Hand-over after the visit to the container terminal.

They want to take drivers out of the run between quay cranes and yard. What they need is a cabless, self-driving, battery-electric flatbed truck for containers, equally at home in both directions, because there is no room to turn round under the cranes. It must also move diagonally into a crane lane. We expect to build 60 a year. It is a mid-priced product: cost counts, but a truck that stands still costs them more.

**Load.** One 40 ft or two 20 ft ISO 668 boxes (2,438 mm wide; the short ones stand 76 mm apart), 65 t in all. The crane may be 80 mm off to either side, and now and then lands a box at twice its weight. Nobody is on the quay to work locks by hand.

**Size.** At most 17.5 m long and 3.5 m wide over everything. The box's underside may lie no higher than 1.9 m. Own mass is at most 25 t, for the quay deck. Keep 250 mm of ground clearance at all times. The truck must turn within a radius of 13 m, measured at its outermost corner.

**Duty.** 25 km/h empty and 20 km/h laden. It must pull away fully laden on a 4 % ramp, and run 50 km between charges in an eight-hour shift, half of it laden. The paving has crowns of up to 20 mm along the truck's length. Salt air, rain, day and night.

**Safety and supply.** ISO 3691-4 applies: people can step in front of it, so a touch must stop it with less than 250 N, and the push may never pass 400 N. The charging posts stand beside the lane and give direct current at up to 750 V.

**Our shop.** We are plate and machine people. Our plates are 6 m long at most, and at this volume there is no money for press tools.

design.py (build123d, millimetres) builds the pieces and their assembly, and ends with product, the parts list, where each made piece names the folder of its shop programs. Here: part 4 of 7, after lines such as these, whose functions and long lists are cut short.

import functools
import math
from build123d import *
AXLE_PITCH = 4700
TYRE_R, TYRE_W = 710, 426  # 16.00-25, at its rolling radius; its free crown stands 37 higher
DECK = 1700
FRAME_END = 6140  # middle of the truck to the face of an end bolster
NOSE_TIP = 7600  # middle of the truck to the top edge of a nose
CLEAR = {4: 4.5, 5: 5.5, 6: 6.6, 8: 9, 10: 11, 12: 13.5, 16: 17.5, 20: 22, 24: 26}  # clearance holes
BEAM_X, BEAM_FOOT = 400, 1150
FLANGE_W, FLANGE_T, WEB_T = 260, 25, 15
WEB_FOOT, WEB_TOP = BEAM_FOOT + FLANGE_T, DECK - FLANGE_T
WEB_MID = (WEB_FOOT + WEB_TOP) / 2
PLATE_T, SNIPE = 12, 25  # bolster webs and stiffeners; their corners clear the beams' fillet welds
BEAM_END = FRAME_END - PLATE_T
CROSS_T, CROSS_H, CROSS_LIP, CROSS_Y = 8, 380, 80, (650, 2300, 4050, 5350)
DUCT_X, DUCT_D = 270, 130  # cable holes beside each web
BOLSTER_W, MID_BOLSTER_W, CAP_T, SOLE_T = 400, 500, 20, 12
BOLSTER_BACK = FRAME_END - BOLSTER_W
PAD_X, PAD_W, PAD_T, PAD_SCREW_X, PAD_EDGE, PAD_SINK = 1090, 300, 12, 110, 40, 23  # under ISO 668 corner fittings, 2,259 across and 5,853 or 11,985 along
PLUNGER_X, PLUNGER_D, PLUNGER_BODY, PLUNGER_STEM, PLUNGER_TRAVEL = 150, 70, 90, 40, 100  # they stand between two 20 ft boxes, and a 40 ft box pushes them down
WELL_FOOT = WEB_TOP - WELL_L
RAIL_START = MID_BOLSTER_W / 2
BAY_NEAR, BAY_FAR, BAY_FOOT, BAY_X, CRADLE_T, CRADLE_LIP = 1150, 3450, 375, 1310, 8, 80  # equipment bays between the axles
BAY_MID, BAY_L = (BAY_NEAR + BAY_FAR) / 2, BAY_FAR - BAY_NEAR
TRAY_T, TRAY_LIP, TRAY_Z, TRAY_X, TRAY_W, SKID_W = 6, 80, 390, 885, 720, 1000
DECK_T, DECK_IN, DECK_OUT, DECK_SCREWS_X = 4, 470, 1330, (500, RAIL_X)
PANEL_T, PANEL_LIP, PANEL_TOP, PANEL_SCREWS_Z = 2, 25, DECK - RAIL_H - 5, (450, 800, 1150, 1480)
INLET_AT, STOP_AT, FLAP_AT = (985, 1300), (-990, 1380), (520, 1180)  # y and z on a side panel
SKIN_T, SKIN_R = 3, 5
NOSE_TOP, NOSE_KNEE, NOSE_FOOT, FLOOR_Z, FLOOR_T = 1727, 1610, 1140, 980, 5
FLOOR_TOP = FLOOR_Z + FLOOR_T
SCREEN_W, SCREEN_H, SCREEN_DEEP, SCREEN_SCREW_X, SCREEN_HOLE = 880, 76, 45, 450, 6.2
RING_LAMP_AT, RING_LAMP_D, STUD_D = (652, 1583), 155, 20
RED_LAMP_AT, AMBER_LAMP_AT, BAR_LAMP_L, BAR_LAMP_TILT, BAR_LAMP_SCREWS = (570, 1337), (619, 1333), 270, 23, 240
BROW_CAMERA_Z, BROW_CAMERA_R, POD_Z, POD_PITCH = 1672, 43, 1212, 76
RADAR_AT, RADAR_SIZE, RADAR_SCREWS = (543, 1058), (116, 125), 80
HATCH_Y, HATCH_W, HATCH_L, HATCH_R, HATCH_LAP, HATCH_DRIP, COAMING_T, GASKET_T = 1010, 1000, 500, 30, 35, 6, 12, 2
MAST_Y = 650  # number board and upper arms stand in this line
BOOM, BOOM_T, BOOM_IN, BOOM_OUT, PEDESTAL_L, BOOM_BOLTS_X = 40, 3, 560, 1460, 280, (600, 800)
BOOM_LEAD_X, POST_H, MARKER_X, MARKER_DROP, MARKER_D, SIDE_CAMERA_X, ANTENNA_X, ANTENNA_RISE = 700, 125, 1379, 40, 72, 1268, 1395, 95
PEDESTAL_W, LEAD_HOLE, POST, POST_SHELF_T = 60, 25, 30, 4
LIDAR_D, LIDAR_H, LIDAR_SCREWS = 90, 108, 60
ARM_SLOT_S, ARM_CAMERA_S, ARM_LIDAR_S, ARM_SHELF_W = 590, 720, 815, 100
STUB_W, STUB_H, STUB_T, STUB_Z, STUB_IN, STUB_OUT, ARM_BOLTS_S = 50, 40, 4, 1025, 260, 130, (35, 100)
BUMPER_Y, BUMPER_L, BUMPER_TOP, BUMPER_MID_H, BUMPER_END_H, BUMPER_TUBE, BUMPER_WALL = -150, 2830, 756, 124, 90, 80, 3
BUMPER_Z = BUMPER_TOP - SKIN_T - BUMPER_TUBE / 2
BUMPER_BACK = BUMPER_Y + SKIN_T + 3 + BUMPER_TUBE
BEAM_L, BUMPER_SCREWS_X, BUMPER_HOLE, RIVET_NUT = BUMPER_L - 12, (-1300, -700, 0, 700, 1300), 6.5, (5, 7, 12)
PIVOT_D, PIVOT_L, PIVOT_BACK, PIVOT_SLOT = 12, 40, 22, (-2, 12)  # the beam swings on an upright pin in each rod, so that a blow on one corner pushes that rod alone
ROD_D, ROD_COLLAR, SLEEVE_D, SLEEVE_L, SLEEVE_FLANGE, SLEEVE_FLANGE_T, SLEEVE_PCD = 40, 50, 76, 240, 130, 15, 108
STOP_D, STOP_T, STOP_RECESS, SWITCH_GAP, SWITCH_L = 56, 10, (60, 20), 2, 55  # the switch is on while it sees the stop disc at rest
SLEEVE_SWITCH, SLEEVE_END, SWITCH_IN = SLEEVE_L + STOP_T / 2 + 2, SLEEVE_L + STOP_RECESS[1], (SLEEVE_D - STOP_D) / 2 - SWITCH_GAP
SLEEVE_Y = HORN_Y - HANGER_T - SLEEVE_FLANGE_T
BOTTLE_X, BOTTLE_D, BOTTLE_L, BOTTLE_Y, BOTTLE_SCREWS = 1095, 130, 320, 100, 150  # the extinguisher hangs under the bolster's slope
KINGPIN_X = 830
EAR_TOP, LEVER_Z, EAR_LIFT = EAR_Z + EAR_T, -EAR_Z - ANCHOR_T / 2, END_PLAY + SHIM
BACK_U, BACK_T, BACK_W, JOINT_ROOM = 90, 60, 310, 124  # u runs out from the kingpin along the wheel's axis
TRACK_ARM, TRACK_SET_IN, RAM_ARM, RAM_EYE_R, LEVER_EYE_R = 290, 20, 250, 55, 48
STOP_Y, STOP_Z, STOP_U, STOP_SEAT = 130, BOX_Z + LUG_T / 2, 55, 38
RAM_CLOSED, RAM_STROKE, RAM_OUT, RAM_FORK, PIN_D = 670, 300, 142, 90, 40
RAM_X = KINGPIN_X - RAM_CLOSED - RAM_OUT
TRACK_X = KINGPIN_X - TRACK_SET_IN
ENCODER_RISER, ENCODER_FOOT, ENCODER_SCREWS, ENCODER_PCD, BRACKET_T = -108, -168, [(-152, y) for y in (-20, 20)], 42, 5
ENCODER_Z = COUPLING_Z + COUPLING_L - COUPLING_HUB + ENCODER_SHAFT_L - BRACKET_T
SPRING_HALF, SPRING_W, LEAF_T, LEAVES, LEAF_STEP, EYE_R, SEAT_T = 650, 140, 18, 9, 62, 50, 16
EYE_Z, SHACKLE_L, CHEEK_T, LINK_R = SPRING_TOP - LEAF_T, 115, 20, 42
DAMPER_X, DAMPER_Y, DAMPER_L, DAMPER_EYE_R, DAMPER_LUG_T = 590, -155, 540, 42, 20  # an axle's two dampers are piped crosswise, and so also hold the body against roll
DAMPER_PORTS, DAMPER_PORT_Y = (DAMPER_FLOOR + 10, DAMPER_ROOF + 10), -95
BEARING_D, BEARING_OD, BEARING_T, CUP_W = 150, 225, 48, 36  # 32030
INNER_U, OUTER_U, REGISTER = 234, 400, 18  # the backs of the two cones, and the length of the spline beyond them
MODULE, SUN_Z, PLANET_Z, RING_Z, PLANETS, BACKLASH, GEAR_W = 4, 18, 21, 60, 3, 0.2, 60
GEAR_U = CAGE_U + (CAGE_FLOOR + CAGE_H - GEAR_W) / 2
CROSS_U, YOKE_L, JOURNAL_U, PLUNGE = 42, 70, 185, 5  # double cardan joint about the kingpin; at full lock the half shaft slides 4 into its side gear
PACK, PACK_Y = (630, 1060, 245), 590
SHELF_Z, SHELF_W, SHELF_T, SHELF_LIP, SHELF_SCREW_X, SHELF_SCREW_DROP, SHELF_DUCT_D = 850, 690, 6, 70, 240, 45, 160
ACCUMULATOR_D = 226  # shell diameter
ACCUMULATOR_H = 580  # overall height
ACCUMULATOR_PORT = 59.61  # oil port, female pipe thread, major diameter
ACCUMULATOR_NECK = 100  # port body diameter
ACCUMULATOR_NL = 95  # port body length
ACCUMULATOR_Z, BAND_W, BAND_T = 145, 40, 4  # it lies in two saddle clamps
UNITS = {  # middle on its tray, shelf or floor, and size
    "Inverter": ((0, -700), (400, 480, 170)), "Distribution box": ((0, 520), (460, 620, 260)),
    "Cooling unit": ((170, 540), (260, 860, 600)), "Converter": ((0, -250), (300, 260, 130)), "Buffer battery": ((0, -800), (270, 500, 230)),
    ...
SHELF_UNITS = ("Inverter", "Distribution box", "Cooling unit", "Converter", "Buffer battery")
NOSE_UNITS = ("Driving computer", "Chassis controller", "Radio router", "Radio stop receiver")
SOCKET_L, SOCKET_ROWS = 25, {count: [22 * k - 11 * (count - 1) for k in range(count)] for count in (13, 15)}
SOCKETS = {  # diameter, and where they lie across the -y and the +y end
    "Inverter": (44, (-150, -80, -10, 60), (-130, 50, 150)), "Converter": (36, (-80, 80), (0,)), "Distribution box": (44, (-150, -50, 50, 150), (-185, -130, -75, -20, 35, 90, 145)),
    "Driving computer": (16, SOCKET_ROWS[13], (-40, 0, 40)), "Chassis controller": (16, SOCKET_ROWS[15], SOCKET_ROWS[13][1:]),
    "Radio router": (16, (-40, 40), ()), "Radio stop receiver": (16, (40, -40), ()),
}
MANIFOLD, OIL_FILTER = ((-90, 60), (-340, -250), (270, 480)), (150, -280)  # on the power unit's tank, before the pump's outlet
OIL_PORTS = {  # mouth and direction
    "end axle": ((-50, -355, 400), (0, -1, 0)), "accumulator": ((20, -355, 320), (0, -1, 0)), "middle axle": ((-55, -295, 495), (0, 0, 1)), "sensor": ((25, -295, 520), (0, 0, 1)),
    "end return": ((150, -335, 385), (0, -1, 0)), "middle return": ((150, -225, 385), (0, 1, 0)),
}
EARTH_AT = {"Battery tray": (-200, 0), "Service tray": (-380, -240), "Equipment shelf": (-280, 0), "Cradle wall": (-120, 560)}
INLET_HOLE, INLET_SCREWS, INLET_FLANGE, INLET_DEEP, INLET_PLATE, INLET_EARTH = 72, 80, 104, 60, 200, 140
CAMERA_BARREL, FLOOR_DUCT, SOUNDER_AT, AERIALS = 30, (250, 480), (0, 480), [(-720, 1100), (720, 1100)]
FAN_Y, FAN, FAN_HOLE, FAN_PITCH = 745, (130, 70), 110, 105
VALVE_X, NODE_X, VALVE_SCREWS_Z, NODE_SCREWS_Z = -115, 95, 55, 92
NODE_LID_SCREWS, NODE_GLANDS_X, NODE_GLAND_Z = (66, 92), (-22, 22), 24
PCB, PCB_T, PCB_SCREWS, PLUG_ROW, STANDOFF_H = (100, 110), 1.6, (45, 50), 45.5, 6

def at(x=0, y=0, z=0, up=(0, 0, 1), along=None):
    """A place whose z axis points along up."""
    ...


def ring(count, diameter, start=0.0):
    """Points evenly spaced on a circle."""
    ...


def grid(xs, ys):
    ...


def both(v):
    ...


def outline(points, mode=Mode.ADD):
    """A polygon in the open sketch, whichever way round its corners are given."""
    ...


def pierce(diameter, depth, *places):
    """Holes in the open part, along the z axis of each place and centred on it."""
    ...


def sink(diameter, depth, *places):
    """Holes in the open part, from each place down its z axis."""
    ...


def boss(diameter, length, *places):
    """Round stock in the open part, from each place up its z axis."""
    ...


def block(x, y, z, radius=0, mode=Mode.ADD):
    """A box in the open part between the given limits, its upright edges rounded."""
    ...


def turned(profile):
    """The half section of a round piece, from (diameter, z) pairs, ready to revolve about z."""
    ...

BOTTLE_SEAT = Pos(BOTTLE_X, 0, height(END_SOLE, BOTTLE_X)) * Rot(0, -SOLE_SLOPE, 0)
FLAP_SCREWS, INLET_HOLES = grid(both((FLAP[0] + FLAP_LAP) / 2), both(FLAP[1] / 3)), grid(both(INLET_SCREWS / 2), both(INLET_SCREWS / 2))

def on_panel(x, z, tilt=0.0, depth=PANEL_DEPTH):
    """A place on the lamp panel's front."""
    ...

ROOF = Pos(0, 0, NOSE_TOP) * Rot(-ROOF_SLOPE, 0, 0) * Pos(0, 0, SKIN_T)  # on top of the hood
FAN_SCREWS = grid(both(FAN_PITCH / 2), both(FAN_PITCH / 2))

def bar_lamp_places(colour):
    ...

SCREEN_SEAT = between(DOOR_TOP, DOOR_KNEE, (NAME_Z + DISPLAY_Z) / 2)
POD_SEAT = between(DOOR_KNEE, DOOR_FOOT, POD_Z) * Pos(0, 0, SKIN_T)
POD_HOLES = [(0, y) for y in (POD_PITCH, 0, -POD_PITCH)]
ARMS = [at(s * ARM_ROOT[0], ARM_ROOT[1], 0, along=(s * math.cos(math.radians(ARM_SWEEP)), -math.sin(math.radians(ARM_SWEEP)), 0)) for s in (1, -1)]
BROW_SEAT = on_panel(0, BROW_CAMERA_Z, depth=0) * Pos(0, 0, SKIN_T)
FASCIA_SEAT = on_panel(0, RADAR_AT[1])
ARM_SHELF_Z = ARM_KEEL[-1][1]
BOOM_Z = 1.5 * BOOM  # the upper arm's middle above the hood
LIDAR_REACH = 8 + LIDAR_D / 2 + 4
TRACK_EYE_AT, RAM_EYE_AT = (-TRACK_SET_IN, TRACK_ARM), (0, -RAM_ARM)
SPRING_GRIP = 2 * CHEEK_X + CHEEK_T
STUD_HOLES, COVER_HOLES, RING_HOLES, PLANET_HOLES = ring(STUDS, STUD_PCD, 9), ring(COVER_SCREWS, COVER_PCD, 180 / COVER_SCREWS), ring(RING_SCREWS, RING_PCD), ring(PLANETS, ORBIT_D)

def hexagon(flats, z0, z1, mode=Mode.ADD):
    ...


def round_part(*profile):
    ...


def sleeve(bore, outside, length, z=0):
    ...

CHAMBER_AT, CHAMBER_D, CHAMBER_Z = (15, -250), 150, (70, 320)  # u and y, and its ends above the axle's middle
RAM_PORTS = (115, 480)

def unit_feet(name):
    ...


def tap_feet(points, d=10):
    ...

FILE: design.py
def finned_unit(name):
    """A cast case with a lid, cooling ribs and sockets on both ends."""
    (w, l, h), (d, near, far) = UNITS[name][1], SOCKETS[name]
    with BuildPart() as unit:
        block(both(w / 2), both(l / 2), (0, h - 25), 18)
        block(both(w / 2 - 8), both(l / 2 - 8), (h - 25, h - 15), 14)
        for k in range(int((w - 60) / 30) + 1):
            block((28 - w / 2 + 30 * k, 34 - w / 2 + 30 * k), both(l / 2 - 35), (h - 15, h))
        boss(d, SOCKET_L, *[at(x, side * l / 2, (h - 25) / 2, (0, side, 0)) for side, row in ((-1, near), (1, far)) for x in row])
        tap_feet(unit_feet(name))
    return unit.part


def make_inverter():
    return finned_unit("Inverter")


def make_converter():
    return finned_unit("Converter")


def make_driving_computer():
    return finned_unit("Driving computer")


def make_chassis_controller():
    return finned_unit("Chassis controller")


def make_radio_router():
    return finned_unit("Radio router")


def make_radio_stop_receiver():
    return finned_unit("Radio stop receiver")


def make_distribution_box():
    w, l, h = UNITS["Distribution box"][1]
    with BuildPart() as box:
        block(both(w / 2 - 6), both(l / 2 - 6), (0, h - 50), 15)
        block(both(w / 2), both(l / 2), (h - 50, h - 30), 18)
        block((60, 170), both(45), (h - 30, h), 12)  # service disconnect
        d, near, far = SOCKETS["Distribution box"]
        boss(d, SOCKET_L + 6, *[at(x, side * (l / 2 - 6), (h - 25) / 2, (0, side, 0)) for side, row in ((-1, near), (1, far)) for x in row])
        tap_feet(unit_feet("Distribution box"))
    return box.part


def make_buffer_battery():
    w, l, h = UNITS["Buffer battery"][1]
    with BuildPart() as battery:
        block(both(w / 2 - 6), both(l / 2 - 6), (0, h - 45), 10)
        block(both(w / 2), both(l / 2), (h - 45, h - 20), 12)
        boss(20, 20, *[(x, l / 2 - 45, h - 20) for x in both(80)])
        tap_feet(unit_feet("Buffer battery"))
    return battery.part


def make_cooling_unit():
    """Radiator toward +x, two fans behind it, pump in the foot."""
    w, l, h = UNITS["Cooling unit"][1]
    with BuildPart() as unit:
        block(both(w / 2), both(l / 2), (0, 130), 10)
        block((w / 2 - 90, w / 2), both(l / 2), (130, h), 8)
        for k in range(14):
            block((w / 2 - 8, w / 2), both(l / 2 - 50), (160 + 30 * k, 175 + 30 * k), mode=Mode.SUBTRACT)
        fans = [at(w / 2 - 90, y, 365, (-1, 0, 0)) for y in both(l / 4)]
        boss(390, 70, *fans)
        sink(370, 40, *[f * Pos(0, 0, 70) for f in fans])
        boss(130, 95, *fans)
        tap_feet(unit_feet("Cooling unit"))
    return unit.part


def make_hydraulic_power_unit():
    w, l, _ = UNITS["Hydraulic power unit"][1]
    with BuildPart() as unit:
        block(both(w / 2), both(l / 2), (0, 270), 30)  # tank
        block(both(70), (-60, 280), (270, 300))
        boss(230, 380, at(0, -80, 405, (0, 1, 0)))  # motor
        boss(140, 170, at(0, -80, 405, (0, -1, 0)))  # pump
        block(*MANIFOLD, 5)  # check valve, relief valve, and the accumulator's drain cock
        boss(80, 150, (*OIL_FILTER, 270))  # return filter
        boss(30, 45, *[at(*mouth, up=-Vector(way)) for mouth, way in OIL_PORTS.values()])
        boss(60, 50, (-150, -300, 270))  # filler
        tap_feet(unit_feet("Hydraulic power unit"))
    return unit.part


def vessel(name):
    """A pressure vessel that lies along y on two feet."""
    d, l, h = UNITS[name][1]
    with BuildPart() as part:
        with Locations(at(z=h - d / 2, up=(0, 1, 0))):
            body = Cylinder(d / 2, l - 40)
        fillet(body.edges().filter_by(GeomType.CIRCLE), 0.33 * d)
        boss(36, l, at(0, -l / 2, h - d / 2, (0, 1, 0)))
        for y in {y for _, y in unit_feet(name)}:
            block(both(d / 2 - 15), (y - 22, y + 22), (0, h - d / 2 - 20))
        tap_feet(unit_feet(name))
    return part.part


def make_air_tank():
    return vessel("Air tank")


def make_accumulator_shell():
    low = (Align.CENTER, Align.CENTER, Align.MIN)
    with BuildPart() as shell:
        with Locations((0, 0, ACCUMULATOR_NL - 8)):
            Cylinder(ACCUMULATOR_D / 2, ACCUMULATOR_H - ACCUMULATOR_NL - 42, align=low)
        fillet(shell.edges(), ACCUMULATOR_D * 0.36)
        Cylinder(ACCUMULATOR_NECK / 2, ACCUMULATOR_NL + 10, align=low)
        with Locations((0, 0, ACCUMULATOR_H - 60)):
            Cylinder(18, 60, align=low)  # gas valve under its cap
        Cylinder(ACCUMULATOR_PORT / 2, 24, align=low, mode=Mode.SUBTRACT)
    return shell.part


ACCUMULATOR_SEAT = Pos(*UNITS["Accumulator"][0]) * at(0, -ACCUMULATOR_H / 2, ACCUMULATOR_Z, (0, 1, 0))
SADDLE_CLAMPS = [Pos(*UNITS["Accumulator"][0]) * Pos(0, y) for x, y in unit_feet("Accumulator") if x > 0]
SADDLE_CLAMP_FEET = [(x, 0) for x, y in unit_feet("Accumulator") if y > 0]


def make_accumulator_clamp():
    """A saddle with a rubber-lined band, which a bolt on top draws shut."""
    top = ACCUMULATOR_Z + ACCUMULATOR_D / 2
    with BuildPart() as clamp:
        block(both(ACCUMULATOR_D / 2 - 15), both(BAND_W / 2), (0, ACCUMULATOR_Z - 20))
        boss(ACCUMULATOR_D + 2 * BAND_T, BAND_W, at(0, -BAND_W / 2, ACCUMULATOR_Z, (0, 1, 0)))
        block(both(25), both(BAND_W / 2), (top - 10, top + 25))
        pierce(ACCUMULATOR_D, 2 * BAND_W, at(z=ACCUMULATOR_Z, up=(0, 1, 0)))
        tap_feet(SADDLE_CLAMP_FEET)
    return clamp.part


def make_compressor():
    w, l, _ = UNITS["Compressor"][1]
    with BuildPart() as unit:
        block(both(w / 2), both(l / 2), (0, 35), 15)
        block((-260, 150), both(80), (35, 80))
        boss(220, 270, at(-280, 0, 170, (1, 0, 0)))  # motor
        block((-10, 160), both(110), (60, 270), 25)  # crankcase
        for k in range(6):
            boss(140 - 30 * (k % 2), 20, (75, 0, 270 + 20 * k))
        boss(120, 300, (240, 0, 35))  # dryer
        tap_feet(unit_feet("Compressor"))
    return unit.part


def make_valve_block():
    with BuildPart() as valve:
        block(both(60), both(75), (0, 70))
        block(both(25), both(45), (70, 120))
        boss(44, 230, at(0, -115, 96, (0, 1, 0)))  # solenoids
        boss(40, 60, at(0, 75, 35, (0, 1, 0)))  # shut-off valve
        tap_feet(grid([0], both(VALVE_SCREWS_Z)), 8)
    return valve.part


def make_charging_inlet():
    with BuildPart() as inlet:
        block(both(INLET_FLANGE / 2), both(INLET_FLANGE / 2), (0, 14), 10)
        boss(INLET_HOLE - 1, INLET_DEEP, (0, 0, -INLET_DEEP))
        boss(78, 18, (0, 0, 14))  # cap
        sink(6, 12, *[at(x, y, 0, (0, 0, -1)) for x, y in INLET_HOLES])
    return inlet.part


def make_filter_fan():
    """Hangs under the nose's floor, and blows up past the computer."""
    w, h = FAN
    with BuildPart() as fan:
        block(both(w / 2), both(w / 2), (0, h), 8)
        sink(FAN_HOLE, 30, at(up=(0, 0, -1)))
        boss(45, 30)
        tap_feet(FAN_SCREWS, 5)
    return fan.part


def make_stop_button():
    return round_part((0, -47), (21, -47), (21, -13), (22, -13), (22, 0), (29.5, 0), (29.5, 11), (20, 11), (20, 20), (40, 20), (40, 31), (28, 39), (0, 39))


# ================================================================ bought lamps and sensors, each with z = 0 on its seat
def stud_mounted(*front, stud=STUD_D, length=22):
    """A round unit on a hollow threaded stud."""
    return round_part((0, -length), (stud, -length), (stud, 0), *front, (0, front[-1][1]))


def make_ring_lamp():
    return stud_mounted((RING_LAMP_D, 0), (RING_LAMP_D, 20), (RING_LAMP_D - 6, 26), (134, 26), (134, 16), (82, 16), (82, 26), (64, 26), (50, 32), (26, 36))


def make_ring_lamp_lens():
    return round_part((82, 16), (134, 16), (134, 26), (124, 30), (92, 30), (82, 26))


def bar_lamp(width):
    with BuildPart() as lamp:
        with BuildSketch():
            RectangleRounded(width, BAR_LAMP_L, 9)
        extrude(amount=16)
        chamfer(lamp.edges().group_by(Axis.Z)[-1], 4)
        pierce(CLEAR[5], 40, *grid([0], both(BAR_LAMP_SCREWS / 2)))
        sink(12, 8, *[(0, y, 16) for y in both(BAR_LAMP_SCREWS / 2)])
    return lamp.part


def make_red_lamp():
    return bar_lamp(44)


def make_amber_lamp():
    return bar_lamp(30)


def make_marker_lamp():
    return stud_mounted((MARKER_D, 0), (MARKER_D, 12), (MARKER_D - 14, 24), (26, 30))


def make_brow_camera():
    """In a five-sided hood, a corner up."""
    with BuildPart() as camera:
        with BuildSketch():
            RegularPolygon(BROW_CAMERA_R, 5, rotation=90)
        extrude(amount=26, taper=8)
        sink(44, 8, (0, 0, 26))
        boss(CAMERA_BARREL, 52, (0, 0, -52))
    return camera.part


def make_pod_camera():
    return stud_mounted((56, 0), (56, 24), (44, 32), (28, 32), (24, 27))


def make_status_lamp():
    return stud_mounted((56, 0), (56, 14), (44, 30), (18, 38))


def make_radio_aerial():
    return stud_mounted((100, 0), (100, 16), (84, 34), (50, 40))


def make_sounder():
    return stud_mounted((70, 0), (90, 20), (90, 55), (80, 55), (30, 35))


def make_display():
    with BuildPart() as display:
        block(both(SCREEN_SCREW_X + 8), both(SCREEN_H / 2 + 4), (0, 4), 4)
        block(both(SCREEN_W / 2), both(SCREEN_H / 2), (4, 7), 4)
        block(both(SCREEN_W / 2 - 15), both(SCREEN_H / 2 - 5), (-SCREEN_DEEP, 0), 4)
        pierce(SCREEN_HOLE, 20, *grid(both(SCREEN_SCREW_X), [0]))
    return display.part


def make_radar():
    w, h = RADAR_SIZE
    with BuildPart() as radar:
        block(both(w / 2), both(h / 2), (0, 30), 6)
        block(both(w / 2 - 18), both(h / 2 - 24), (30, 36), 8)
        sink(6, 14, *[at(x, up=(0, 0, -1)) for x in both(RADAR_SCREWS / 2)])
    return radar.part


def make_lidar():
    d, h = LIDAR_D, LIDAR_H
    with BuildPart() as lidar:
        revolve(turned([(0, 0), (d, 0), (d, 36), (d - 5, 38), (d - 5, h - 24), (d, h - 22), (d, h - 6), (d - 12, h), (0, h)]), Axis.Z)
        sink(6, 14, *[at(0, y, 0, (0, 0, -1)) for y in both(LIDAR_SCREWS / 2)])
    return lidar.part


def box_camera(width, depth, high):
    """Looks toward -y."""
    with BuildPart() as camera:
        block(both(width / 2), both(depth / 2), (0, high), 6)
        boss(0.5 * width, 5, at(0, -depth / 2, 0.62 * high, (0, -1, 0)))
        sink(8, 20, at(up=(0, 0, -1)))
    return camera.part


def make_corner_camera():
    return box_camera(66, 56, 124)


def make_side_camera():
    return box_camera(40, 40, 48)


def make_antenna():
    return round_part((16, 0), (46, 0), (60, 10), (150, 22), (150, 28), (110, 40), (40, 46), (0, 46), (0, 20), (16, 20))


def make_bumper_switch():
    with BuildPart() as switch:
        boss(12, SWITCH_L, (0, 0, -SWITCH_IN))
        hexagon(17, 2, 6)
    return switch.part


BOTTLE_AXIS = BOTTLE_D / 2 + 12


def make_extinguisher():
    """Lies along x under its seat."""
    l = BOTTLE_L
    with BuildPart() as bottle:
        with Locations(at(-l / 2, 0, -BOTTLE_AXIS, (1, 0, 0))):
            add(round_part((0, 0), (BOTTLE_D - 16, 0), (BOTTLE_D, 8), (BOTTLE_D, l - 55), (BOTTLE_D - 14, l - 28), (BOTTLE_D - 50, l - 8), (36, l), (30, l + 14), (0, l + 14)))
    return bottle.part


def make_extinguisher_bracket():
    """Back plate, foot cup and strap; the valve and its lever are drawn with it."""
    l = BOTTLE_L
    with BuildPart() as bracket:
        block(both(BOTTLE_SCREWS / 2 + 15), both(BOTTLE_D / 2 + 28), (-4, 0), 8)
        block((-l / 2 - 4, l / 2 - 35), both(25), (-12, 0))
        with BuildSketch(Plane.XZ):
            outline([(l / 2 - 40, -3), (l / 2 + 30, -28), (l / 2 + 30, -BOTTLE_AXIS), (l / 2 + 16, -BOTTLE_AXIS), (l / 2 + 16, -33), (l / 2 - 40, -11)])
        extrude(amount=8, both=True)
        block((-l / 2 - 4, -l / 2), both(25), (-BOTTLE_AXIS - 30, 0))
        with Locations(at(45, 0, -BOTTLE_AXIS, (1, 0, 0))):
            add(sleeve(BOTTLE_D, BOTTLE_D + 8, 26))
        boss(28, 36, at(l / 2 + 14, 0, -BOTTLE_AXIS, (1, 0, 0)))
        block((l / 2 + 40, l / 2 + 85), both(9), (-BOTTLE_AXIS - 4, -BOTTLE_AXIS + 10))
        pierce(CLEAR[8], 12, *grid(both(BOTTLE_SCREWS / 2), both(BOTTLE_D / 2 + 15)))
    return bracket.part


# ================================================================ stations: the places at which sets of pieces repeat
HALF_TURN, UPSIDE_DOWN = Rot(0, 0, 180), Rot(180, 0, 0)
HERE, DOWN = [Pos()], (0, 0, -1)
TRUCK = {"truck": Pos()}
HALVES = {"front": Pos(), "rear": HALF_TURN}
NOSES = {end: p * Pos(0, -NOSE_TIP, 0) for end, p in HALVES.items()}
BAYS = {end: p * Pos(0, -BAY_MID, 0) for end, p in HALVES.items()}
AXLES = {"1": Pos(0, -AXLE_PITCH, TYRE_R), "2": Pos(0, 0, TYRE_R), "3": HALF_TURN * Pos(0, -AXLE_PITCH, TYRE_R)}
DRIVEN_AXLES, IDLE_AXLE = {n: AXLES[n] for n in "13"}, {"2": AXLES["2"]}
HANDS = {"right": Pos(), "left": HALF_TURN}  # as seen from each axle's own nose; the cylinder is on the right
KNUCKLES = {f"{n} {hand}": p * q * Pos(KINGPIN_X, 0, 0) for n, p in AXLES.items() for hand, q in HANDS.items()}
RIGHT_KNUCKLES, LEFT_KNUCKLES = ({k: p for k, p in KNUCKLES.items() if k.endswith(hand)} for hand in HANDS)
WHEELS = {k: p * Rot(0, 90, 0) for k, p in KNUCKLES.items()}  # z runs out along the wheel's axis
DRIVEN_WHEELS, IDLE_WHEELS = ({k: p for k, p in WHEELS.items() if k[0] in axles} for axles in (DRIVEN_AXLES, IDLE_AXLE))
PLANET_PLACES = {f"{k} {i + 1}": p * Pos(x, y, GEAR_U) for k, p in DRIVEN_WHEELS.items() for i, (x, y) in enumerate(PLANET_HOLES)}
CROSSES = {f"{k} {side}": p * Pos(0, 0, u) for k, p in DRIVEN_WHEELS.items() for side, u in zip(("inner", "outer"), both(CROSS_U))}
SPRINGS = {f"{n} {hand}": p * Pos(x, 0, 0) for n, p in AXLES.items() for hand, x in zip(HANDS, (BEAM_X, -BEAM_X))}
DAMPERS = {f"{n} {hand}": p * Pos(x, DAMPER_Y, 0) for n, p in AXLES.items() for hand, x in zip(HANDS, (DAMPER_X, -DAMPER_X))}
DAMPER_BRACKETS = {k: p * HANDS[k.split()[1]] for k, p in DAMPERS.items()}
PINIONS = {n: p * Rot(-90, 0, 0) for n, p in DRIVEN_AXLES.items()}  # z runs toward the motor
NODES = {n: p * at(NODE_X, SPRING_HALF, WEB_MID - TYRE_R, (0, -1, 0), (1, 0, 0)) for n, p in AXLES.items()}
VALVES = {n: p * Pos(VALVE_X - NODE_X, 0, 0) for n, p in NODES.items()}
POWER_SHELVES = {end: p * Pos(TRAY_X, 0, SHELF_Z) for end, p in BAYS.items()}
COOLER_SHELVES = {end: p * HALF_TURN * Pos(TRAY_X, 0, SHELF_Z) for end, p in BAYS.items()}
SKIDS = {end: p * Pos(0, 0, TRAY_Z + TRAY_T) for end, p in BAYS.items()}
NOSE_FLOORS = {end: p * Pos(0, 0, FLOOR_TOP) for end, p in NOSES.items()}
LOWER_ARMS = {f"{end} {hand}": p * arm for end, p in NOSES.items() for hand, arm in zip(HANDS, ARMS)}
BOOMS = {f"{end} {hand}": p * ROOF * Pos(0, MAST_Y, BOOM_Z) * q for end, p in NOSES.items() for hand, q in HANDS.items()}
RIGHT_BOOMS, LEFT_BOOMS = ({k: p for k, p in BOOMS.items() if k.endswith(hand)} for hand in HANDS)
BUMPER_RODS = {f"{end} {hand}": p * at(x, BUMPER_BACK, BUMPER_Z, (0, 1, 0), (-1, 0, 0)) for end, p in NOSES.items() for hand, x in zip(HANDS, (BEAM_X, -BEAM_X))}
BUMPER_PIVOTS = {f"{end} {hand}": p * Pos(x, BUMPER_BACK + PIVOT_BACK, BUMPER_Z) for end, p in NOSES.items() for hand, x in zip(HANDS, (BEAM_X, -BEAM_X))}
BOTTLES = {end: p * Pos(0, BOTTLE_Y - FRAME_END, 0) * BOTTLE_SEAT for end, p in HALVES.items()}
CENTRE_STOPS = {hand: p * Pos(PLUNGER_X, 0, WELL_FOOT) for hand, p in HANDS.items()}
PLACED = {}  # for each piece: its copies, with their station, place, body and the room they take


def copies(name, piece, stations, places=HERE, body="frame"):
    """Copies of a piece at each place of each station. In body, {0} is the station's name, and {1}, {2} its words."""
    new = [(label, station * place) for label, station in stations.items() for place in places]
    listed, box = PLACED.setdefault(name, []), piece.bounding_box()
    corners = [Pos(x, y, z) for x in (box.min.X, box.max.X) for y in (box.min.Y, box.max.Y) for z in (box.min.Z, box.max.Z)]
    for label, place in new:
        room = [(min(v), max(v)) for v in zip(*[(place * corner).position for corner in corners])]
        listed.append({"copy": f"{name}-{len(listed) + 1}", "station": label, "place": place, "body": body.format(label, *label.split()), "room": room, "long": box.size.Z})
    return [place * piece for _, place in new]


def spots(points, z=0, up=(0, 0, 1)):
    return [at(x, y, z, up) for x, y in points]


def round_about(points, z, up=(0, 0, 1)):
    """Places on a circle, the x axis of each pointing away from its middle."""
    return [at(x, y, z, up, (x, y, 0)) for x, y in points]


def each(places, more):
    return [p * q for p in places for q in more]


SIDES = list(HANDS.values())
TOP_AND_BOTTOM = [Pos(), UPSIDE_DOWN]
KINGPIN_SEATS = [side * Pos(0, 0, EAR_TOP) for side in TOP_AND_BOTTOM]
EYES = {"fixed": (SPRING_HALF, EYE_Z), "free": (-SPRING_HALF, EYE_Z), "shackle": (-SPRING_HALF, EYE_Z + SHACKLE_L)}

SPRING_PINS, SPRING_NUTS = ({f"{n} {hand} {eye}": p * at(s * (BEAM_X + end * SPRING_GRIP / 2), y, z, (s * end, 0, 0)) for n, p in AXLES.items() for hand, s in zip(HANDS, (1, -1)) for eye, (y, z) in EYES.items()}
                            for end in (1, -1))
RAM_PINS = [Pos(x, -RAM_ARM, LEVER_Z + RAM_FORK / 2) for x in (RAM_X, KINGPIN_X)]
DAMPER_FEET = {f"foot {k}": p * at(up=(-1 if k.endswith("right") else 1, 0, 0)) for k, p in DAMPERS.items()}
DAMPER_HEADS = {f"head {k}": p * at(z=DAMPER_L, up=(0, -1, 0)) for k, p in DAMPERS.items()}
TRACK_ENDS = [Pos(0, TRACK_ARM, LEVER_Z) * side * Pos(TRACK_X, 0, 0) for side in SIDES]
WEB_SEAT, FLANGE_SEATS = at(BEAM_X, 0, WEB_MID, (1, 0, 0), DOWN), [Pos(BEAM_X, 0, z + FLANGE_T / 2) for z in (WEB_TOP, BEAM_FOOT)]
END_BOLSTER_Y = PLATE_T / 2 - FRAME_END + BOLSTER_W / 2
PADS = [Pos(x, END_BOLSTER_Y, DECK) for x in both(PAD_X)]
PACKS = [Pos(x, 0, TRAY_Z + TRAY_T) * side * Pos(0, PACK_Y, 0) for x in both(TRAY_X) for side in SIDES]
PANEL_SEATS = [side * Pos(BAY_X, 0, 0) for side in SIDES]
STOP_SEATS = [seat * at(PANEL_T, hand * STOP_AT[0], STOP_AT[1], (1, 0, 0)) for seat, hand in zip(PANEL_SEATS, (1, -1))]
INLET_SEAT, FLAP_SEAT = (PANEL_SEATS[0] * at(x, *spot, (1, 0, 0), (0, 1, 0)) for x, spot in ((-CRADLE_T, INLET_AT), (PANEL_T, FLAP_AT)))
RING_LAMP_SEATS = [on_panel(x, RING_LAMP_AT[1]) for x in both(RING_LAMP_AT[0])]
RADAR_SEATS = [FASCIA_SEAT * Pos(x, 0, SKIN_T) for x in both(RADAR_AT[0])]
DISPLAY_SEAT = SCREEN_SEAT * Pos(0, 0, SKIN_T)
POD_SEATS = [POD_SEAT * Pos(x, y, SKIN_T) for x, y in POD_HOLES]
BOARD_SEAT = ROOF * Pos(0, MAST_Y - 20, 0)
AERIAL_SEATS = each([ROOF], spots(AERIALS))
POST_SEAT = Pos(BOOM_OUT - POST / 2 - 3, 0, BOOM / 2)
LIDAR_SHELF_SEAT = POST_SEAT * Pos(POST / 2, 0, 6)
LIDAR_SEAT = LIDAR_SHELF_SEAT * Pos(LIDAR_REACH, 0, POST_SHELF_T)
MARKERS = {f"{end} {hand}": p * ROOF * Pos(x, MAST_Y - BOOM / 2, BOOM_Z) for end, p in NOSES.items() for hand, x in zip(HANDS, (MARKER_X, -MARKER_X))}
MARKER_SEAT = at(0, -SKIN_T, -MARKER_DROP, (0, -1, 0))
CORNER_CAMERAS = {f"{end} {hand}": p * Pos((arm * Pos(ARM_CAMERA_S, 0, ARM_SHELF_Z)).position) for end, p in NOSES.items() for hand, arm in zip(HANDS, ARMS)}
LOCK_STOPS = {f"{k} {level}": p * at(BACK_U, STOP_Y if k in RIGHT_KNUCKLES else -STOP_Y, z, (-1, 0, 0)) for k, p in KNUCKLES.items() for level, z in zip(("lower", "upper"), both(STOP_Z))}
RAM_EYES = {f"{n} {part}": p * eye for n, p in AXLES.items() for part, eye in zip(("barrel", "rod"), RAM_PINS)}
NOSE_HATCH, LAMP_SCREWS, DISPLAY_SCREWS = ROOF * Pos(0, HATCH_Y, 0), grid([0], both(BAR_LAMP_SCREWS / 2)), grid(both(SCREEN_SCREW_X), [0])
BAR_LAMP_SEATS = bar_lamp_places("red") + bar_lamp_places("amber")
SHELF_SCREWS = [at(s * TRAY_X + x, e * BAY_L / 2, SHELF_Z - SHELF_SCREW_DROP, (0, e, 0)) for s in both(1) for e in both(1) for x in both(SHELF_SCREW_X)]
EARTHS = [*[side * Pos(TRAY_X, 0, TRAY_Z + TRAY_T) * Pos(*EARTH_AT["Battery tray"]) for side in SIDES], Pos(*EARTH_AT["Service tray"], TRAY_Z + TRAY_T),
          at(EARTH_AT["Cradle wall"][0], -BAY_L / 2, EARTH_AT["Cradle wall"][1], (0, -1, 0)), INLET_SEAT * at(0, INLET_EARTH, -CRADLE_T, DOWN)]
DUCTS = [at(x, y, WEB_MID, (0, 1, 0)) for x, y in (*grid([-DUCT_X], (-BEAM_END, -BOLSTER_BACK, *[CROSS_T * (y >= BAY_MID) - y for y in CROSS_Y])), *grid(both(DUCT_X), [PLATE_T - RAIL_START]))]
BOOM_END, OUTWARD, INWARD = Pos(BOOM_OUT, 0, 0), at(up=(1, 0, 0), along=(0, 1, 0)), at(up=(-1, 0, 0), along=(0, 1, 0))
BEHIND_SKIN = Pos(0, 0, -SKIN_T) * UPSIDE_DOWN

DECK_X = (DECK_IN + DECK_OUT) / 2
BUMPER_SCREWS = grid(BUMPER_SCREWS_X, [BUMPER_BACK - BUMPER_TUBE / 2])
TRACK_EYES = {f"{n} {hand}": p * end for n, p in AXLES.items() for hand, end in zip(HANDS, TRACK_ENDS)}
LEVER_EYES = {**TRACK_EYES, **{f"{k} ram": p * Pos(*RAM_EYE_AT, LEVER_Z) for k, p in RIGHT_KNUCKLES.items()}}
BEARING_SEATS = [at(z=INNER_U + BEARING_T, up=DOWN), Pos(0, 0, OUTER_U - BEARING_T)]


# ================================================================ ways of listing
UP, OUT, BACK, AHEAD = (0, 0, 1), (1, 0, 0), (0, 1, 0), (0, -1, 0)


def made(material, finish, *names, **more):
    return {name: {"folder": name.lower().replace(" ", "_").replace("-", "_"), "material": material, "finish": finish, **more} for name in names}


def standard(size, *names):
    return {name: {"bought": size} for name in names}


def unit(sold_as, finish, material, kg, *threads, **more):
    return {"bought": sold_as, "finish": finish, "material": material, "grams": round(1000 * kg), **({"threads": list(threads)} if threads else {}), **more}


PITCH = {3: 0.5, 5: 0.8, 6: 1, 8: 1.25, 10: 1.5, 12: 1.75}


def thread(male, d, pitch, start, end):
    return {"male": male, "d": d, "pitch": pitch, "from": list(start), "to": list(end)}


def tapped(d, depth, points, z=0):
    """Tapped holes of a bought unit, from z to z + depth."""
    return [thread(False, d, PITCH[d], (x, y, z), (x, y, z + depth)) for x, y in points]


def pin_thread(profile, pitch):
    return thread(True, profile[1][0], pitch, (0, 0, profile[0][1]), (0, 0, profile[2][1]))


def stud(d=STUD_D, length=22):
    return thread(True, d, 1.5, (0, 0, 0), (0, 0, -length))


def listed(name, station=""):
    """The copies of a piece at the stations whose names begin so."""
    return [c for c in PLACED[name] if c["station"].startswith(station)]


def names(name, station=""):
    return [c["copy"] for c in listed(name, station)]


def one(name, station=""):
    return names(name, station)[0]


def point(place, x=0, y=0, z=0):
    return [round(v, 3) for v in (place * Pos(x, y, z)).position]


def heading(place, way):
    return [round(v, 6) + 0.0 for v in (place * Pos(way)).position - place.position]


def meet(kind, name, *others):
    """Joins each copy of a piece to the copies of the others that it stands against."""
    near = lambda a, b: sorted(min(p[1], q[1]) - max(p[0], q[0]) for p, q in zip(a["room"], b["room"]))
    return [[a["copy"], b["copy"], kind] for a in PLACED[name] for other in others for b in PLACED[other] if a["body"] == b["body"] and near(a, b)[0] > -0.6 and near(a, b)[1] > 1]


def hinge(name, on, moves, place, axis=UP, **more):
    return {"name": name, "type": "hinge", "on": on, "moves": moves, "at": point(place), "axis": heading(place, axis), **more}


def pin(a, b, place, axis=UP):
    return {"between": [a, b], "at": point(place), "axis": heading(place, axis)}


def moves(place, way, travel):
    """The words of a step: one straight move, or a list of moves, in the place's own directions. A Vector is (outward, toward the truck's middle, up)."""
    x, y, _ = place.position
    general = lambda v: [v.X * math.copysign(1, x) + 0.0, -v.Y * math.copysign(1, y) + 0.0, v.Z]
    return {"path": [general(move) if isinstance(move, Vector) else heading(place, move) for move in way]} if isinstance(way, list) else {"from": heading(place, way), "travel": travel}


def put(station, *parts):
    """Steps for (piece, way, travel); a bare name is a screw or nut that comes along its own axis. Copies that come the same way go in together."""
    steps = []
    for part in parts:
        name, way, travel = (part, UP, None) if isinstance(part, str) else (*part, None)[:3]
        together = {}
        for c in listed(name, station):
            words = moves(c["place"], way, travel or round(c["long"] + 10))
            together.setdefault(str(words), {"put": [], **words})["put"].append(c["copy"])
        steps += together.values()
    return steps


def first(station, name):
    return [{"put": names(name, station)}]


def sold_together(station, parts, way, travel):
    """The parts of one bought unit go in as one."""
    return [{"put": [copy for name in parts for copy in names(name, station)], **moves(listed(parts[0], station)[0]["place"], way, travel)}]


def group(name, steps, place, way, travel=None):
    """Built aside, then brought in."""
    return [{"group": name, "steps": steps}, {"put": ["@" + name], **moves(place, way, travel)}]


# ================================================================ order of assembly
def frame_steps():
    return [*first("", "Bottom flange"),
            *put("", ("Bottom flange end", BACK, 100), ("Main web", [Vector(0, 0, 600)]), ("Main web end", [Vector(0, 0, 600)]), ("Cross member", UP, 600), ("Diaphragm", UP, 600),
                 ("Top flange", UP, 100), ("Top flange end", [Vector(0, 0, 100)]), ("Bolster tie", UP, 100), ("Middle tie", UP, 100), ("Centre stop tube", DOWN, 600), ("Web stiffener", OUT, 200), ("Damper bracket", OUT, 200),
                 ("Headboard", AHEAD, 100), ("Bolster face", AHEAD, 100),
                 ("End bolster web", OUT, 1100), ("End bolster sole", [(0, 0, -30), (1100, 0, 0)]), ("End bolster lid", UP, 200), ("End bolster cap", UP, 100),
                 ("Middle bolster web", OUT, 1100), ("Middle bolster sole", [(0, 0, -30), (1100, 0, 0)]), ("Middle bolster lid", UP, 200), ("Middle bolster cap", UP, 100),
                 ("Side guide", UP, 400), ("Guide rib", OUT, 200), ("End guide", OUT, 200), ("End guide rib", OUT, 200), ("End stop", OUT, 200), ("Cradle wall", DOWN, 1400), ("Side rail", UP, 600), ("Inlet bracket", DOWN, 300),
                 ("Battery tray", DOWN, 200), ("Service tray", DOWN, 200), ("Horn gusset", DOWN, 500), ("Horn", DOWN, 300), ("Horn tie", DOWN, 300), ("Bumper hanger", DOWN, 600),
                 ("Spring hanger", DOWN, 300), ("Shackle hanger", DOWN, 300), ("Shackle bush", [(0, 0, SPRING_W + 10), Vector(0, 0, -800)]), ("End pad", UP, 500), ("Middle pad", UP, 500), "Pad screw", ("Bump stop", DOWN, 200), "Bump stop bolt",
                 ("Centre stop", DOWN, 700), ("Centre stop spring", DOWN, 500), ("Centre stop cap", DOWN, 300), "Centre stop bolt", "Wax hole screw", "Horn plug", "Duct grommet", "Earth screw")]


def node_steps(n):
    from_above = [(0, 0, 120), Vector(0, 0, 800)]
    node = [*first(n, "Node housing"), *put(n, "Node standoff", ("Node board", UP, 60), ("Node board screw", UP, 40), "Node gland", "Node seal", ("Node lid", UP, 20), "Node lid screw")]
    return [*group(f"node {n}", node, NODES[n], [(0, 0, 20), (0, 700, 0)]), *put(n, ("Node bolt", from_above), ("Valve block", [(0, 0, 20), (0, 700, 0)]), ("Valve bolt", from_above))]


def bay_steps(end):
    lifted = [(0, 0, TRAY_LIP + 10), (1900, 0, 0)]
    accumulator = group(f"accumulator {end}", [*first(end, "Accumulator"), *put(end, ("Accumulator clamp", BACK, ACCUMULATOR_H))], SKIDS[end], lifted)
    steps = [*put(end, ("Hydraulic power unit", lifted)), *accumulator, *put(end, ("Compressor", lifted)), *[{"put": [copy], **moves(SKIDS[end], lifted, None)} for copy in names("Air tank", end)],
             *put(end, "Service tray bolt")]
    nuts, earths = listed("Shelf nut", end), listed("Shelf earth screw", end)
    for shelf, place, units, bolts, small in zip(names("Equipment shelf", end), (POWER_SHELVES[end], COOLER_SHELVES[end]), (SHELF_UNITS[:2], SHELF_UNITS[2:]), ("Power unit bolt", "Cooler bay bolt"), (nuts[4:] + earths[:1], nuts[:4] + earths[1:])):
        steps += group(shelf.lower(), [{"put": [shelf]}, *[{"put": [c["copy"]], **moves(c["place"], UP, 25)} for c in small], *put(end, *units, bolts)], place, UP, 1400)
    steps += put(end, ("Shelf washer", [Vector(0, 0, 1000)]), "Shelf bolt", ("Battery pack", [(0, 0, TRAY_LIP + 5), (0, -60, 0), Vector(900, 0, 0)]), "Pack bolt", "Charging inlet", "Inlet screw")
    for panel, seat, button, ring_nut in zip(("Power bay panel", "Cooler bay panel"), PANEL_SEATS, listed("Emergency stop button", end), listed("Stop button nut", end)):
        fittings = [{"put": [c["copy"]], **moves(c["place"], UP, 60)} for c in (button, ring_nut)] + (put(end, "Disconnect cover nut") if panel == "Power bay panel" else [])
        steps += group(f"{panel.lower()} {end}", [*first(end, panel), *fittings], BAYS[end] * seat, OUT, 200)
    return steps + put(end, "Panel screw", "Disconnect cover", "Disconnect cover screw")


def nose_steps(end):
    by_hatch = [(0, 0, 45), Vector(0, 800, -100), Vector(0, 0, 600)]
    forward, by_floor = [Vector(0, -400, 0)], [Vector(0, 0, 50), Vector(0, 400, 0), Vector(0, 0, 850)]
    fitted = lambda panel, *parts: [*first(end, panel), *put(end, *parts)]
    centre = fitted("Centre panel", "Display nut", ("Nose cheek right", OUT, 300), ("Nose cheek left", (-1, 0, 0), 300), ("Name panel end", [Vector(200, 0, 0)]), ("Name panel soffit", forward), ("Name panel", forward))
    shell = [*fitted("Nose floor", ("Arm seat", UP, 50), ("Nose flank right", UP, 800), ("Nose flank left", UP, 800)), *group(f"lamp panel {end}", fitted("Lamp panel", "Lamp nut"), NOSES[end], UP, 800),
             *put(end, ("Wing right", OUT, 400), ("Wing left", (-1, 0, 0), 400)), *group(f"chin {end}", fitted("Chin", "Chin nut"), NOSES[end], AHEAD, 400), *put(end, ("Arm stub", OUT, 500), "Floor grommet"),
             *group(f"hood {end}", fitted("Nose hood", "Hatch coaming", ("Roof bow", DOWN, 400)), NOSES[end], UP, 300), *group(f"centre {end}", centre, NOSES[end], AHEAD, 400),
             *put(end, ("Brow side", forward), ("Nose rim", forward), "Message display", "Display screw", "Sensor strip", "Status lamp", "Nose camera", "Ring lamp", "Ring lamp lens",
                                             "Radio aerial", "Sounder", ("Stud nut", UP, 30), "Filter fan", "Fan screw", ("Radio router", by_floor), ("Radio stop receiver", by_floor), "Brow camera", ("Brow camera nut", by_hatch),
                                             "Red lamp", "Amber lamp", "Lamp screw", ("Radar fascia", [Vector(0, -100, 0), Vector(0, -400, -2)]), ("Radar", forward), "Radar screw", ("Warning plate", AHEAD, 50), "Warning plate screw",
                                             ("Driving computer", UP, 900), ("Chassis controller", UP, 900), "Computer bolt", ("Number board", UP, 50), "Board bolt")]
    steps = [*group(f"nose {end}", shell, NOSES[end], AHEAD, 2000), *put(end, "Nose bolt")]
    for hand in HANDS:
        k = f"{end} {hand}"
        arm = [*first(k, "Arm keel"), *put(k, ("Arm side", UP, 150), ("Arm back", UP, 100), ("Arm rib", DOWN, 50), "Arm clip screw", "Corner lidar", "Corner lidar screw", "Corner camera", "Corner camera bolt")]
        tip = put(k, "Antenna mast", ("Antenna bolt", UP, 70), "Satellite antenna") if hand == "right" else put(k, "Lidar post", ("Lidar shelf", OUT, 50), "Upper lidar", "Upper lidar screw", "Side camera", ("Side camera bolt", UP, 70), "Post plug")
        boom = [*first(k, "Boom"), *put(k, ("Boom pedestal", DOWN, 50), ("Marker tab", AHEAD, 30)), *tip, *put(k, "Marker lamp", ("Marker nut", UP, 30), ("Lead sleeve", DOWN, 70), "Boom plug", "Boom grommet", "Pedestal plug")]
        steps += [*put(k, ("Arm spacer", OUT, 150)), *group(f"lower arm {k}", arm, LOWER_ARMS[k], OUT, 400), *put(k, "Arm bolt", ("Arm nut", UP, 25)), *group(f"upper arm {k}", boom, BOOMS[k], UP, 400), *put(k, ("Boom bolt", UP, 120))]
    return steps + put(end, "Hatch gasket", "Nose hatch", "Hatch screw")


def bumper_steps(end):
    steps = []
    for hand in HANDS:
        k = f"{end} {hand}"
        steps += [*group(f"bumper guide {k}", [*first(k, "Bumper guide"), *put(k, "Bumper bush")], BUMPER_RODS[k], DOWN, 300), *put(k, "Bumper guide bolt"),
                  *group(f"bumper rod {k}", [*first(k, "Bumper rod"), *put(k, ("Bumper spring", UP, 500))], BUMPER_RODS[k], DOWN, 600)]
    beam = [*first(end, "Bumper beam"), *put(end, ("Bumper lug", BACK, 50), "Bumper nut", "Bumper plug")]
    return [*steps, *put(end, "Bumper stop", "Bumper stop bolt", "Bumper switch"), *group(f"bumper beam {end}", beam, NOSES[end], AHEAD, 100),
            *put(end, "Bumper pivot", "Bumper pivot nut", ("Bumper face", AHEAD, 150), "Bumper screw")]


def knuckle_steps(k):
    knuckle = [*first(k, f"Knuckle {k.split()[1]}"), *put(k, ("Lever bearing", DOWN, 70), ("Lever circlip", DOWN, 30), ("Lock stop nut", UP, 30), "Lock stop bolt")]
    shaft = sold_together(k, ("Sun shaft", "Joint cross", "Centre yoke", "Half shaft"), UP, 900) if k in DRIVEN_WHEELS else []
    return [*shaft, *group(f"knuckle {k}", knuckle, WHEELS[k], UP, 600), *put(k, ("Kingpin washer", BACK, 400), ("Kingpin shim", BACK, 200), ("Kingpin", UP, 160), "Kingpin bolt", "Grease nipple")]


def wheel_end_steps(k):
    wheel, driven = WHEELS[k], k in DRIVEN_WHEELS
    hub = [*first(k, "Hub"), *put(k, ("Wheel bearing cup", UP, 200), ("Wheel stud", UP, 300), ("Pole ring", DOWN, 100))]
    inner, outer = listed("Wheel bearing cone", k)
    hub += [{"put": [inner["copy"]], **moves(wheel, DOWN, 150)}, *put(k, ("Hub seal", DOWN, 100))]
    steps = [*group(f"spindle {k}", [*first(k, "Spindle"), *put(k, ("Spindle bush", DOWN, 70), ("Spindle seal", DOWN, 30), ("Spindle cap", DOWN, 30))], wheel, UP, 450), *put(k, ("Drum brake", [(0, 0, 500)]), "Spindle screw"),
             *group(f"hub {k}", hub, wheel, UP, 400), {"put": [outer["copy"]], **moves(wheel, UP, 200)}, *put(k, ("Bearing shim", UP, 150))]
    if driven:
        carrier = [*first(k, "Planet carrier"), *put(k, ("Thrust button", DOWN, 30))]
        for i in range(PLANETS):
            planet = f"{k} {i + 1}"
            under, over = [{"put": [washer], **moves(wheel, DOWN, 20)} for washer in names("Planet washer", planet)]
            carrier += [under, *group(f"planet {planet}", [*first(planet, "Planet gear"), *put(planet, "Planet bearing")], wheel, DOWN, 80), over]
        carrier += put(k, ("Planet cage", DOWN, 100), "Cage bolt", ("Planet pin", DOWN, 120), "Planet pin bolt")
        ring_gear = [*first(k, "Ring gear"), *put(k, "Ring gear dowel", ("Ring gear carrier", DOWN, 60), "Ring gear screw")]
        retainer = [*first(k, "Carrier retainer"), *put(k, "Sun thrust ring")]
        steps += [*group(f"ring gear {k}", ring_gear, wheel, UP, 200), *group(f"retainer {k}", retainer, wheel, UP, 200),
                  *put(k, ("Retainer screw", UP, 150), ("Sun gear", UP, 100), ("Sun circlip", UP, 30), "Cover dowel"),
                  *group(f"planet carrier {k}", [*carrier, *put(k, ("Cover O-ring", DOWN, 100))], wheel, UP, 120)]
    else:
        steps += [*put(k, ("Bearing retainer", UP, 150), ("Retainer bolt", UP, 150)), *group(f"hub cover {k}", [*first(k, "Hub cover"), *put(k, ("Cover O-ring", DOWN, 30))], wheel, UP, 50)]
    encoder = [*first(k, "Encoder bracket"), *sold_together(k, ("Kingpin encoder", "Kingpin encoder shaft"), UP, 80), *put(k, "Encoder screw")]
    return [*steps, *put(k, "Cover screw", "Hub oil plug", "Encoder coupling"), *group(f"encoder {k}", encoder, KNUCKLES[k], UP, 60), *put(k, "Encoder bracket bolt")]


def axle_steps(n):
    axle, (top, bottom), motor = AXLES[n], listed("Housing chord", n), []
    steps = [{"put": [bottom["copy"]]}, *put(n, ("Housing back", AHEAD, 50), ("Housing front", BACK, 50), ("Axle yoke", OUT, 100)), {"put": [top["copy"]], **moves(axle, UP, 200)},
             *put(n, "Housing bowl", "Bowl cap", "Banjo ring", ("Damper lug", DOWN, 50), ("Ram anchor", DOWN, 100), "Spring seat", "Kingpin bush", ("Anchor bearing", DOWN, 70), ("Anchor circlip", DOWN, 30), "Axle oil plug", "Axle breather")]
    if n in DRIVEN_AXLES:
        steps += [*put(n, ("Housing bush", DOWN, 80), ("Housing seal", DOWN, 40)), *sold_together(n, ("Final drive carrier", "Crown wheel", "Side gear", "Drive pinion"), UP, 300), *put(n, ("Banjo bolt", [(0, 0, 65), (300, 0, 0)]))]
        motor += [*sold_together(n, ("Traction motor stator", "Traction motor rotor"), UP, 120), *put(n, ("Motor bolt", [(0, 0, 110), (300, 0, 0)]))]
    else:
        steps += put(n, ("Housing cap", DOWN, 40), "Banjo cover", "Banjo bolt")
    for hand in HANDS:
        steps += knuckle_steps(f"{n} {hand}")
    rod = [*first(n, "Track rod"), *put(n, "Track rod insert")]
    for hand in HANDS:
        k = f"{n} {hand}"
        rod += group(f"rod end {k}", [*first(k, "Rod end"), *put(k, ("Rod end nut", DOWN, 80))], TRACK_EYES[k], OUT, 100)
    return [*steps, *group(f"track rod {n}", rod, axle, [(0, 100, 0), (0, 0, -200)]), *put(n, ("Track pin", UP, 170), ("Track pin nut", UP, 45)), *motor, *sold_together(n, ("Steering cylinder barrel", "Steering cylinder rod"), AHEAD, 200),
            *put(n, ("Ram pin", UP, 170), ("Ram pin nut", UP, 45)), *[step for hand in HANDS for step in wheel_end_steps(f"{n} {hand}")],
            *[step for hand in HANDS for step in sold_together(f"{n} {hand}", ("Damper barrel", "Damper rod"), UP, 400)],
            *put(f"foot {n}", ("Damper shim", [Vector(0, 0, -400)]), ("Damper pin", [(0, 0, 140), Vector(0, 0, 700)]), ("Damper pin nut", UP, 42)),
            *put(n, ("Leaf spring", UP, 300), "Spring saddle", ("U-bolt", UP, 600), ("Spring clamp", DOWN, 150), ("U-bolt nut", UP, 50))]


def running_gear_steps(n):
    steps = [*group(f"axle {n}", axle_steps(n), AXLES[n], DOWN, 1000), *put(n, ("Eye shim", [Vector(0, 0, -200)]), ("Shackle link", DOWN, 300), ("Spring pin", UP, 1100), ("Spring pin nut", UP, 45)),
             *put(f"head {n}", ("Damper shim", [Vector(150, 0, 0)]), ("Damper pin", [(0, 0, 140), Vector(1200, 0, 0)]), ("Damper pin nut", [(0, 0, 42), Vector(1200, 0, 0)]))]
    for hand in HANDS:
        k = f"{n} {hand}"
        steps += [*put(k, ("Brake drum", UP, 450)), *sold_together(k, ("Rim", "Tyre"), UP, 600), *put(k, ("Wheel nut", UP, 50))]
    return steps

# ================================================================ cables and hoses
ORANGE, SHEATH, AIR_BLUE, AIR_RED, EARTH = "orange rubber", "black rubber", "blue plastic", "red plastic", "green plastic"
SIGNAL_LANES = [(x - DUCT_X, WEB_MID + z) for x, z in [*ring(12, 80), (0, 0)]]


def lead(d, finish, place, *legs):
    """A cable. Each leg is (body, corner, corner, ...) and is clipped to its body; between two legs the cable hangs free."""
    through = []
    for body, *corners in legs:
        p = [(place * Pos(*c)).position for c in corners]
        ways = [(b - a).normalized() for a, b in zip(p, p[1:])]
        stations = [(p[0], ways[0])]
        for k in range(1, len(p) - 1):
            rooms = [(p[j + 1] - p[j]).length * (0.98 if j in (0, len(p) - 2) else 0.49) for j in (k - 1, k)]
            back = min(5 * d * math.tan(math.radians(ways[k - 1].get_angle(ways[k])) / 2) + d, *rooms)
            stations += [(p[k] - ways[k - 1] * back, ways[k - 1]), (p[k] + ways[k] * back, ways[k])]
        through += [[body, [round(v, 1) for v in q], [round(v, 3) + 0.0 for v in way]] for q, way in [*stations, (p[-1], ways[-1])]]
    return {"d": d, "finish": finish, "through": through}


def socket(name, side, k, seat):
    """The tip of a unit's socket."""
    (x, y), (_, l, h) = UNITS[name]
    return tuple((seat * Pos(x + SOCKETS[name][1 + (side > 0)][k], y + side * (l / 2 + SOCKET_L), (h - 25) / 2)).position)


def shifted(p, x=0, y=0, z=0):
    return (p[0] + x, p[1] + y, p[2] + z)


def behind(seat, depth, run=45):
    """The last two corners of a lead that meets a fitting from behind."""
    return [point(seat, z=-depth - run), point(seat, z=-depth)]


def nose_leads(place):
    """From the two boxes on the nose's floor to its lamps and sensors."""
    floor, lamps, sensors = Pos(0, 0, FLOOR_TOP), [], []
    for s, hand, arm in zip((-1, 1), ("left", "right"), ARMS[::-1]):
        k = (s + 1) // 2
        boom = lambda x, y, z: point(ROOF, s * x, MAST_Y + y, BOOM_Z + z)
        up_boom = lambda dx, y, z, x: [boom(BOOM_LEAD_X + dx - 90, -40, -300), boom(BOOM_LEAD_X + dx, 0, -170), boom(BOOM_LEAD_X + dx, 0, z), boom(BOOM_LEAD_X + 70, y, z), boom(x, y, z), boom(x, 70, z)]
        along_arm = lambda y: [point(arm, -STUB_IN - 110, y, STUB_Z + 90), point(arm, -STUB_IN - 50, y, STUB_Z + 7), point(arm, STUB_OUT + 30, y, STUB_Z + 7), point(arm, ARM_SLOT_S - 80, y, 1072)]
        switch = (s * BEAM_X, SLEEVE_Y + SLEEVE_SWITCH, BUMPER_Z - SLEEVE_D / 2 + SWITCH_IN - SWITCH_L)
        duct = (s * FLOOR_DUCT[0], FLOOR_DUCT[1], FLOOR_TOP + 70)
        lamps += [behind(RING_LAMP_SEATS[k], 22), behind(bar_lamp_places("red")[k], 0), behind(bar_lamp_places("amber")[k], 0),
                  [*up_boom(0, 10, -2, BOOM_OUT + 38), boom(MARKER_X, 70, -MARKER_DROP), boom(MARKER_X, -BOOM / 2 - SKIN_T + 22, -MARKER_DROP)],
                  [duct, (*duct[:2], switch[2] - 40), shifted(switch, z=-40), switch]]
        sensors += [[*along_arm(-9), point(arm, ARM_SLOT_S + 40, 0, 1082), point(arm, ARM_CAMERA_S - 38, 0, 1082)],
                    [*along_arm(0), point(arm, ARM_SLOT_S + 60, 0, 1030), point(arm, ARM_LIDAR_S, 0, 1030), point(arm, ARM_LIDAR_S, 0, ARM_SHELF_Z)], behind(RADAR_SEATS[k], 0, 120)]
        if hand == "left":
            lidar = (BOOM_OUT - 3 + LIDAR_REACH, BOOM / 2 + 28)
            sensors += [[*up_boom(-4, -10, 6, BOOM_OUT + 38)[:-1], boom(lidar[0], 110, 4), boom(lidar[0], 110, lidar[1]), boom(lidar[0], LIDAR_D / 2, lidar[1])],
                        [*up_boom(-7, 10, 10, BOOM_OUT + 48), boom(SIDE_CAMERA_X, 70, 44), boom(SIDE_CAMERA_X, 20, 44)]]
        else:
            sensors += [[*up_boom(-7, 10, 10, BOOM_OUT + 38), boom(ANTENNA_X + 30, 30, 60), boom(ANTENNA_X + 30, 30, BOOM / 2 + ANTENNA_RISE + 13.3)]]
    lamps += [behind(POD_SEATS[0], 22, 250), behind(DISPLAY_SEAT, SCREEN_DEEP, 200), behind(at(*SOUNDER_AT, FLOOR_Z, DOWN), 22, 130), behind(at(0, FAN_Y - 15, FLOOR_Z, DOWN), 0, 130)]
    sensors += [behind(seat, 22, 250) for seat in POD_SEATS[1:]] + [behind(BROW_SEAT, 52, 35)]
    leads = []
    for name, ends, seat in zip(NOSE_UNITS[2:], (sensors, lamps), AERIAL_SEATS):
        aerial, data = (socket(name, -1, k, floor) for k in (0, 1))
        ends.append([shifted(data, y=-50, z=130), shifted(data, y=-50), data])
        leads.append(lead(5, SHEATH, place, ("frame", aerial, shifted(aerial, y=-50), shifted(aerial, y=-50, z=250), *behind(seat, 22, 90))))
    for name, ends in (("Chassis controller", lamps), ("Driving computer", sensors)):
        for k, corners in enumerate(sorted(ends, key=lambda c: c[-1][0])):
            start = socket(name, -1, k, floor)
            leads.append(lead(5, SHEATH, place, ("frame", start, shifted(start, y=-45), shifted(start, y=-60, z=150), *corners)))
    return leads


def axle_leads(n):
    """Encoders, valve, brakes and cylinder of one axle, in the axle's own directions."""
    place, axle, z = AXLES[n], f"axle {n}", WEB_MID - TYRE_R
    gland_y, board = SPRING_HALF - NODE_GLAND_Z, PCB[1] / 2
    dryer = (240, AXLE_PITCH - BAY_MID) if n in DRIVEN_AXLES else (-240, BAY_MID)
    inner = NODE_X + NODE_GLANDS_X[0]
    leads = [lead(7, SHEATH, place, ("frame", (inner, gland_y, z + board), (inner, gland_y, z + 190), (VALVE_X, SPRING_HALF - 96, z + 190), (VALVE_X, SPRING_HALF - 96, z + 115)))]
    for s, hand, gland in zip((-1, 1), ("left", "right"), NODE_GLANDS_X):
        plug, x = (s * (KINGPIN_X - 42), 0, ENCODER_Z + BRACKET_T + 28), NODE_X + gland
        leads.append(lead(7, SHEATH, place, (axle, plug, shifted(plug, -s * 20)), ("frame", (s * 620, 220, 385), (s * 620, 400, 385), (x, 400, 385), (x, gland_y, 385), (x, gland_y, z - board))))
        for d, finish, o in ((12, AIR_RED, -16), (12, AIR_BLUE, 0), (5, SHEATH, 16)):  # spring brake release, service brake, wheel speed
            top = (s * (KINGPIN_X + CHAMBER_AT[0] - o), s * CHAMBER_AT[1], CHAMBER_Z[1])
            leads.append(lead(d, finish, place, (f"knuckle {n} {hand}", top, shifted(top, z=15)), (axle, (s * 800, -s * 20, 430 + o), (s * 760, -s * 10, 415 + o)),
                              ("frame", (s * (580 - o), 190, 415), (s * (580 - o), 330 + o, 415), (s * (215 - o), 330 + o, 415), (s * (215 - o), 800, 415), (s * (130 - o), 1050, 300), (s * (130 - o), 2000, 300),
                               (dryer[0] + s * (30 - o), dryer[1], 300), (dryer[0] + s * (30 - o), dryer[1], TRAY_Z + TRAY_T + 335 - TYRE_R))))
    for s in both(1):  # under the springs and over them, from one damper's foot to the other's head
        y, (low, high) = DAMPER_Y + DAMPER_PORT_Y, DAMPER_PORTS
        lane = y - 85 - 14 * s
        leads.append(lead(16, SHEATH, place, (axle, (s * DAMPER_X, y, low), (s * DAMPER_X, lane, low), (s * 280, lane, low - 40), (-s * 120, lane, low - 40), (-s * 290, lane, high), (-s * DAMPER_X, lane, high), (-s * DAMPER_X, y, high))))
    for s, port in zip((-1, 1), RAM_PORTS):
        x, end = VALVE_X + s * 43, (RAM_X + port, -RAM_ARM - 48, LEVER_Z)
        leads.append(lead(13, SHEATH, place, (f"cylinder {n} barrel", end, shifted(end, y=-40)), ("frame", (x, -330, 400), (x, 400, 400), (x, 440, z), (x, SPRING_HALF - 70, z))))
    return leads
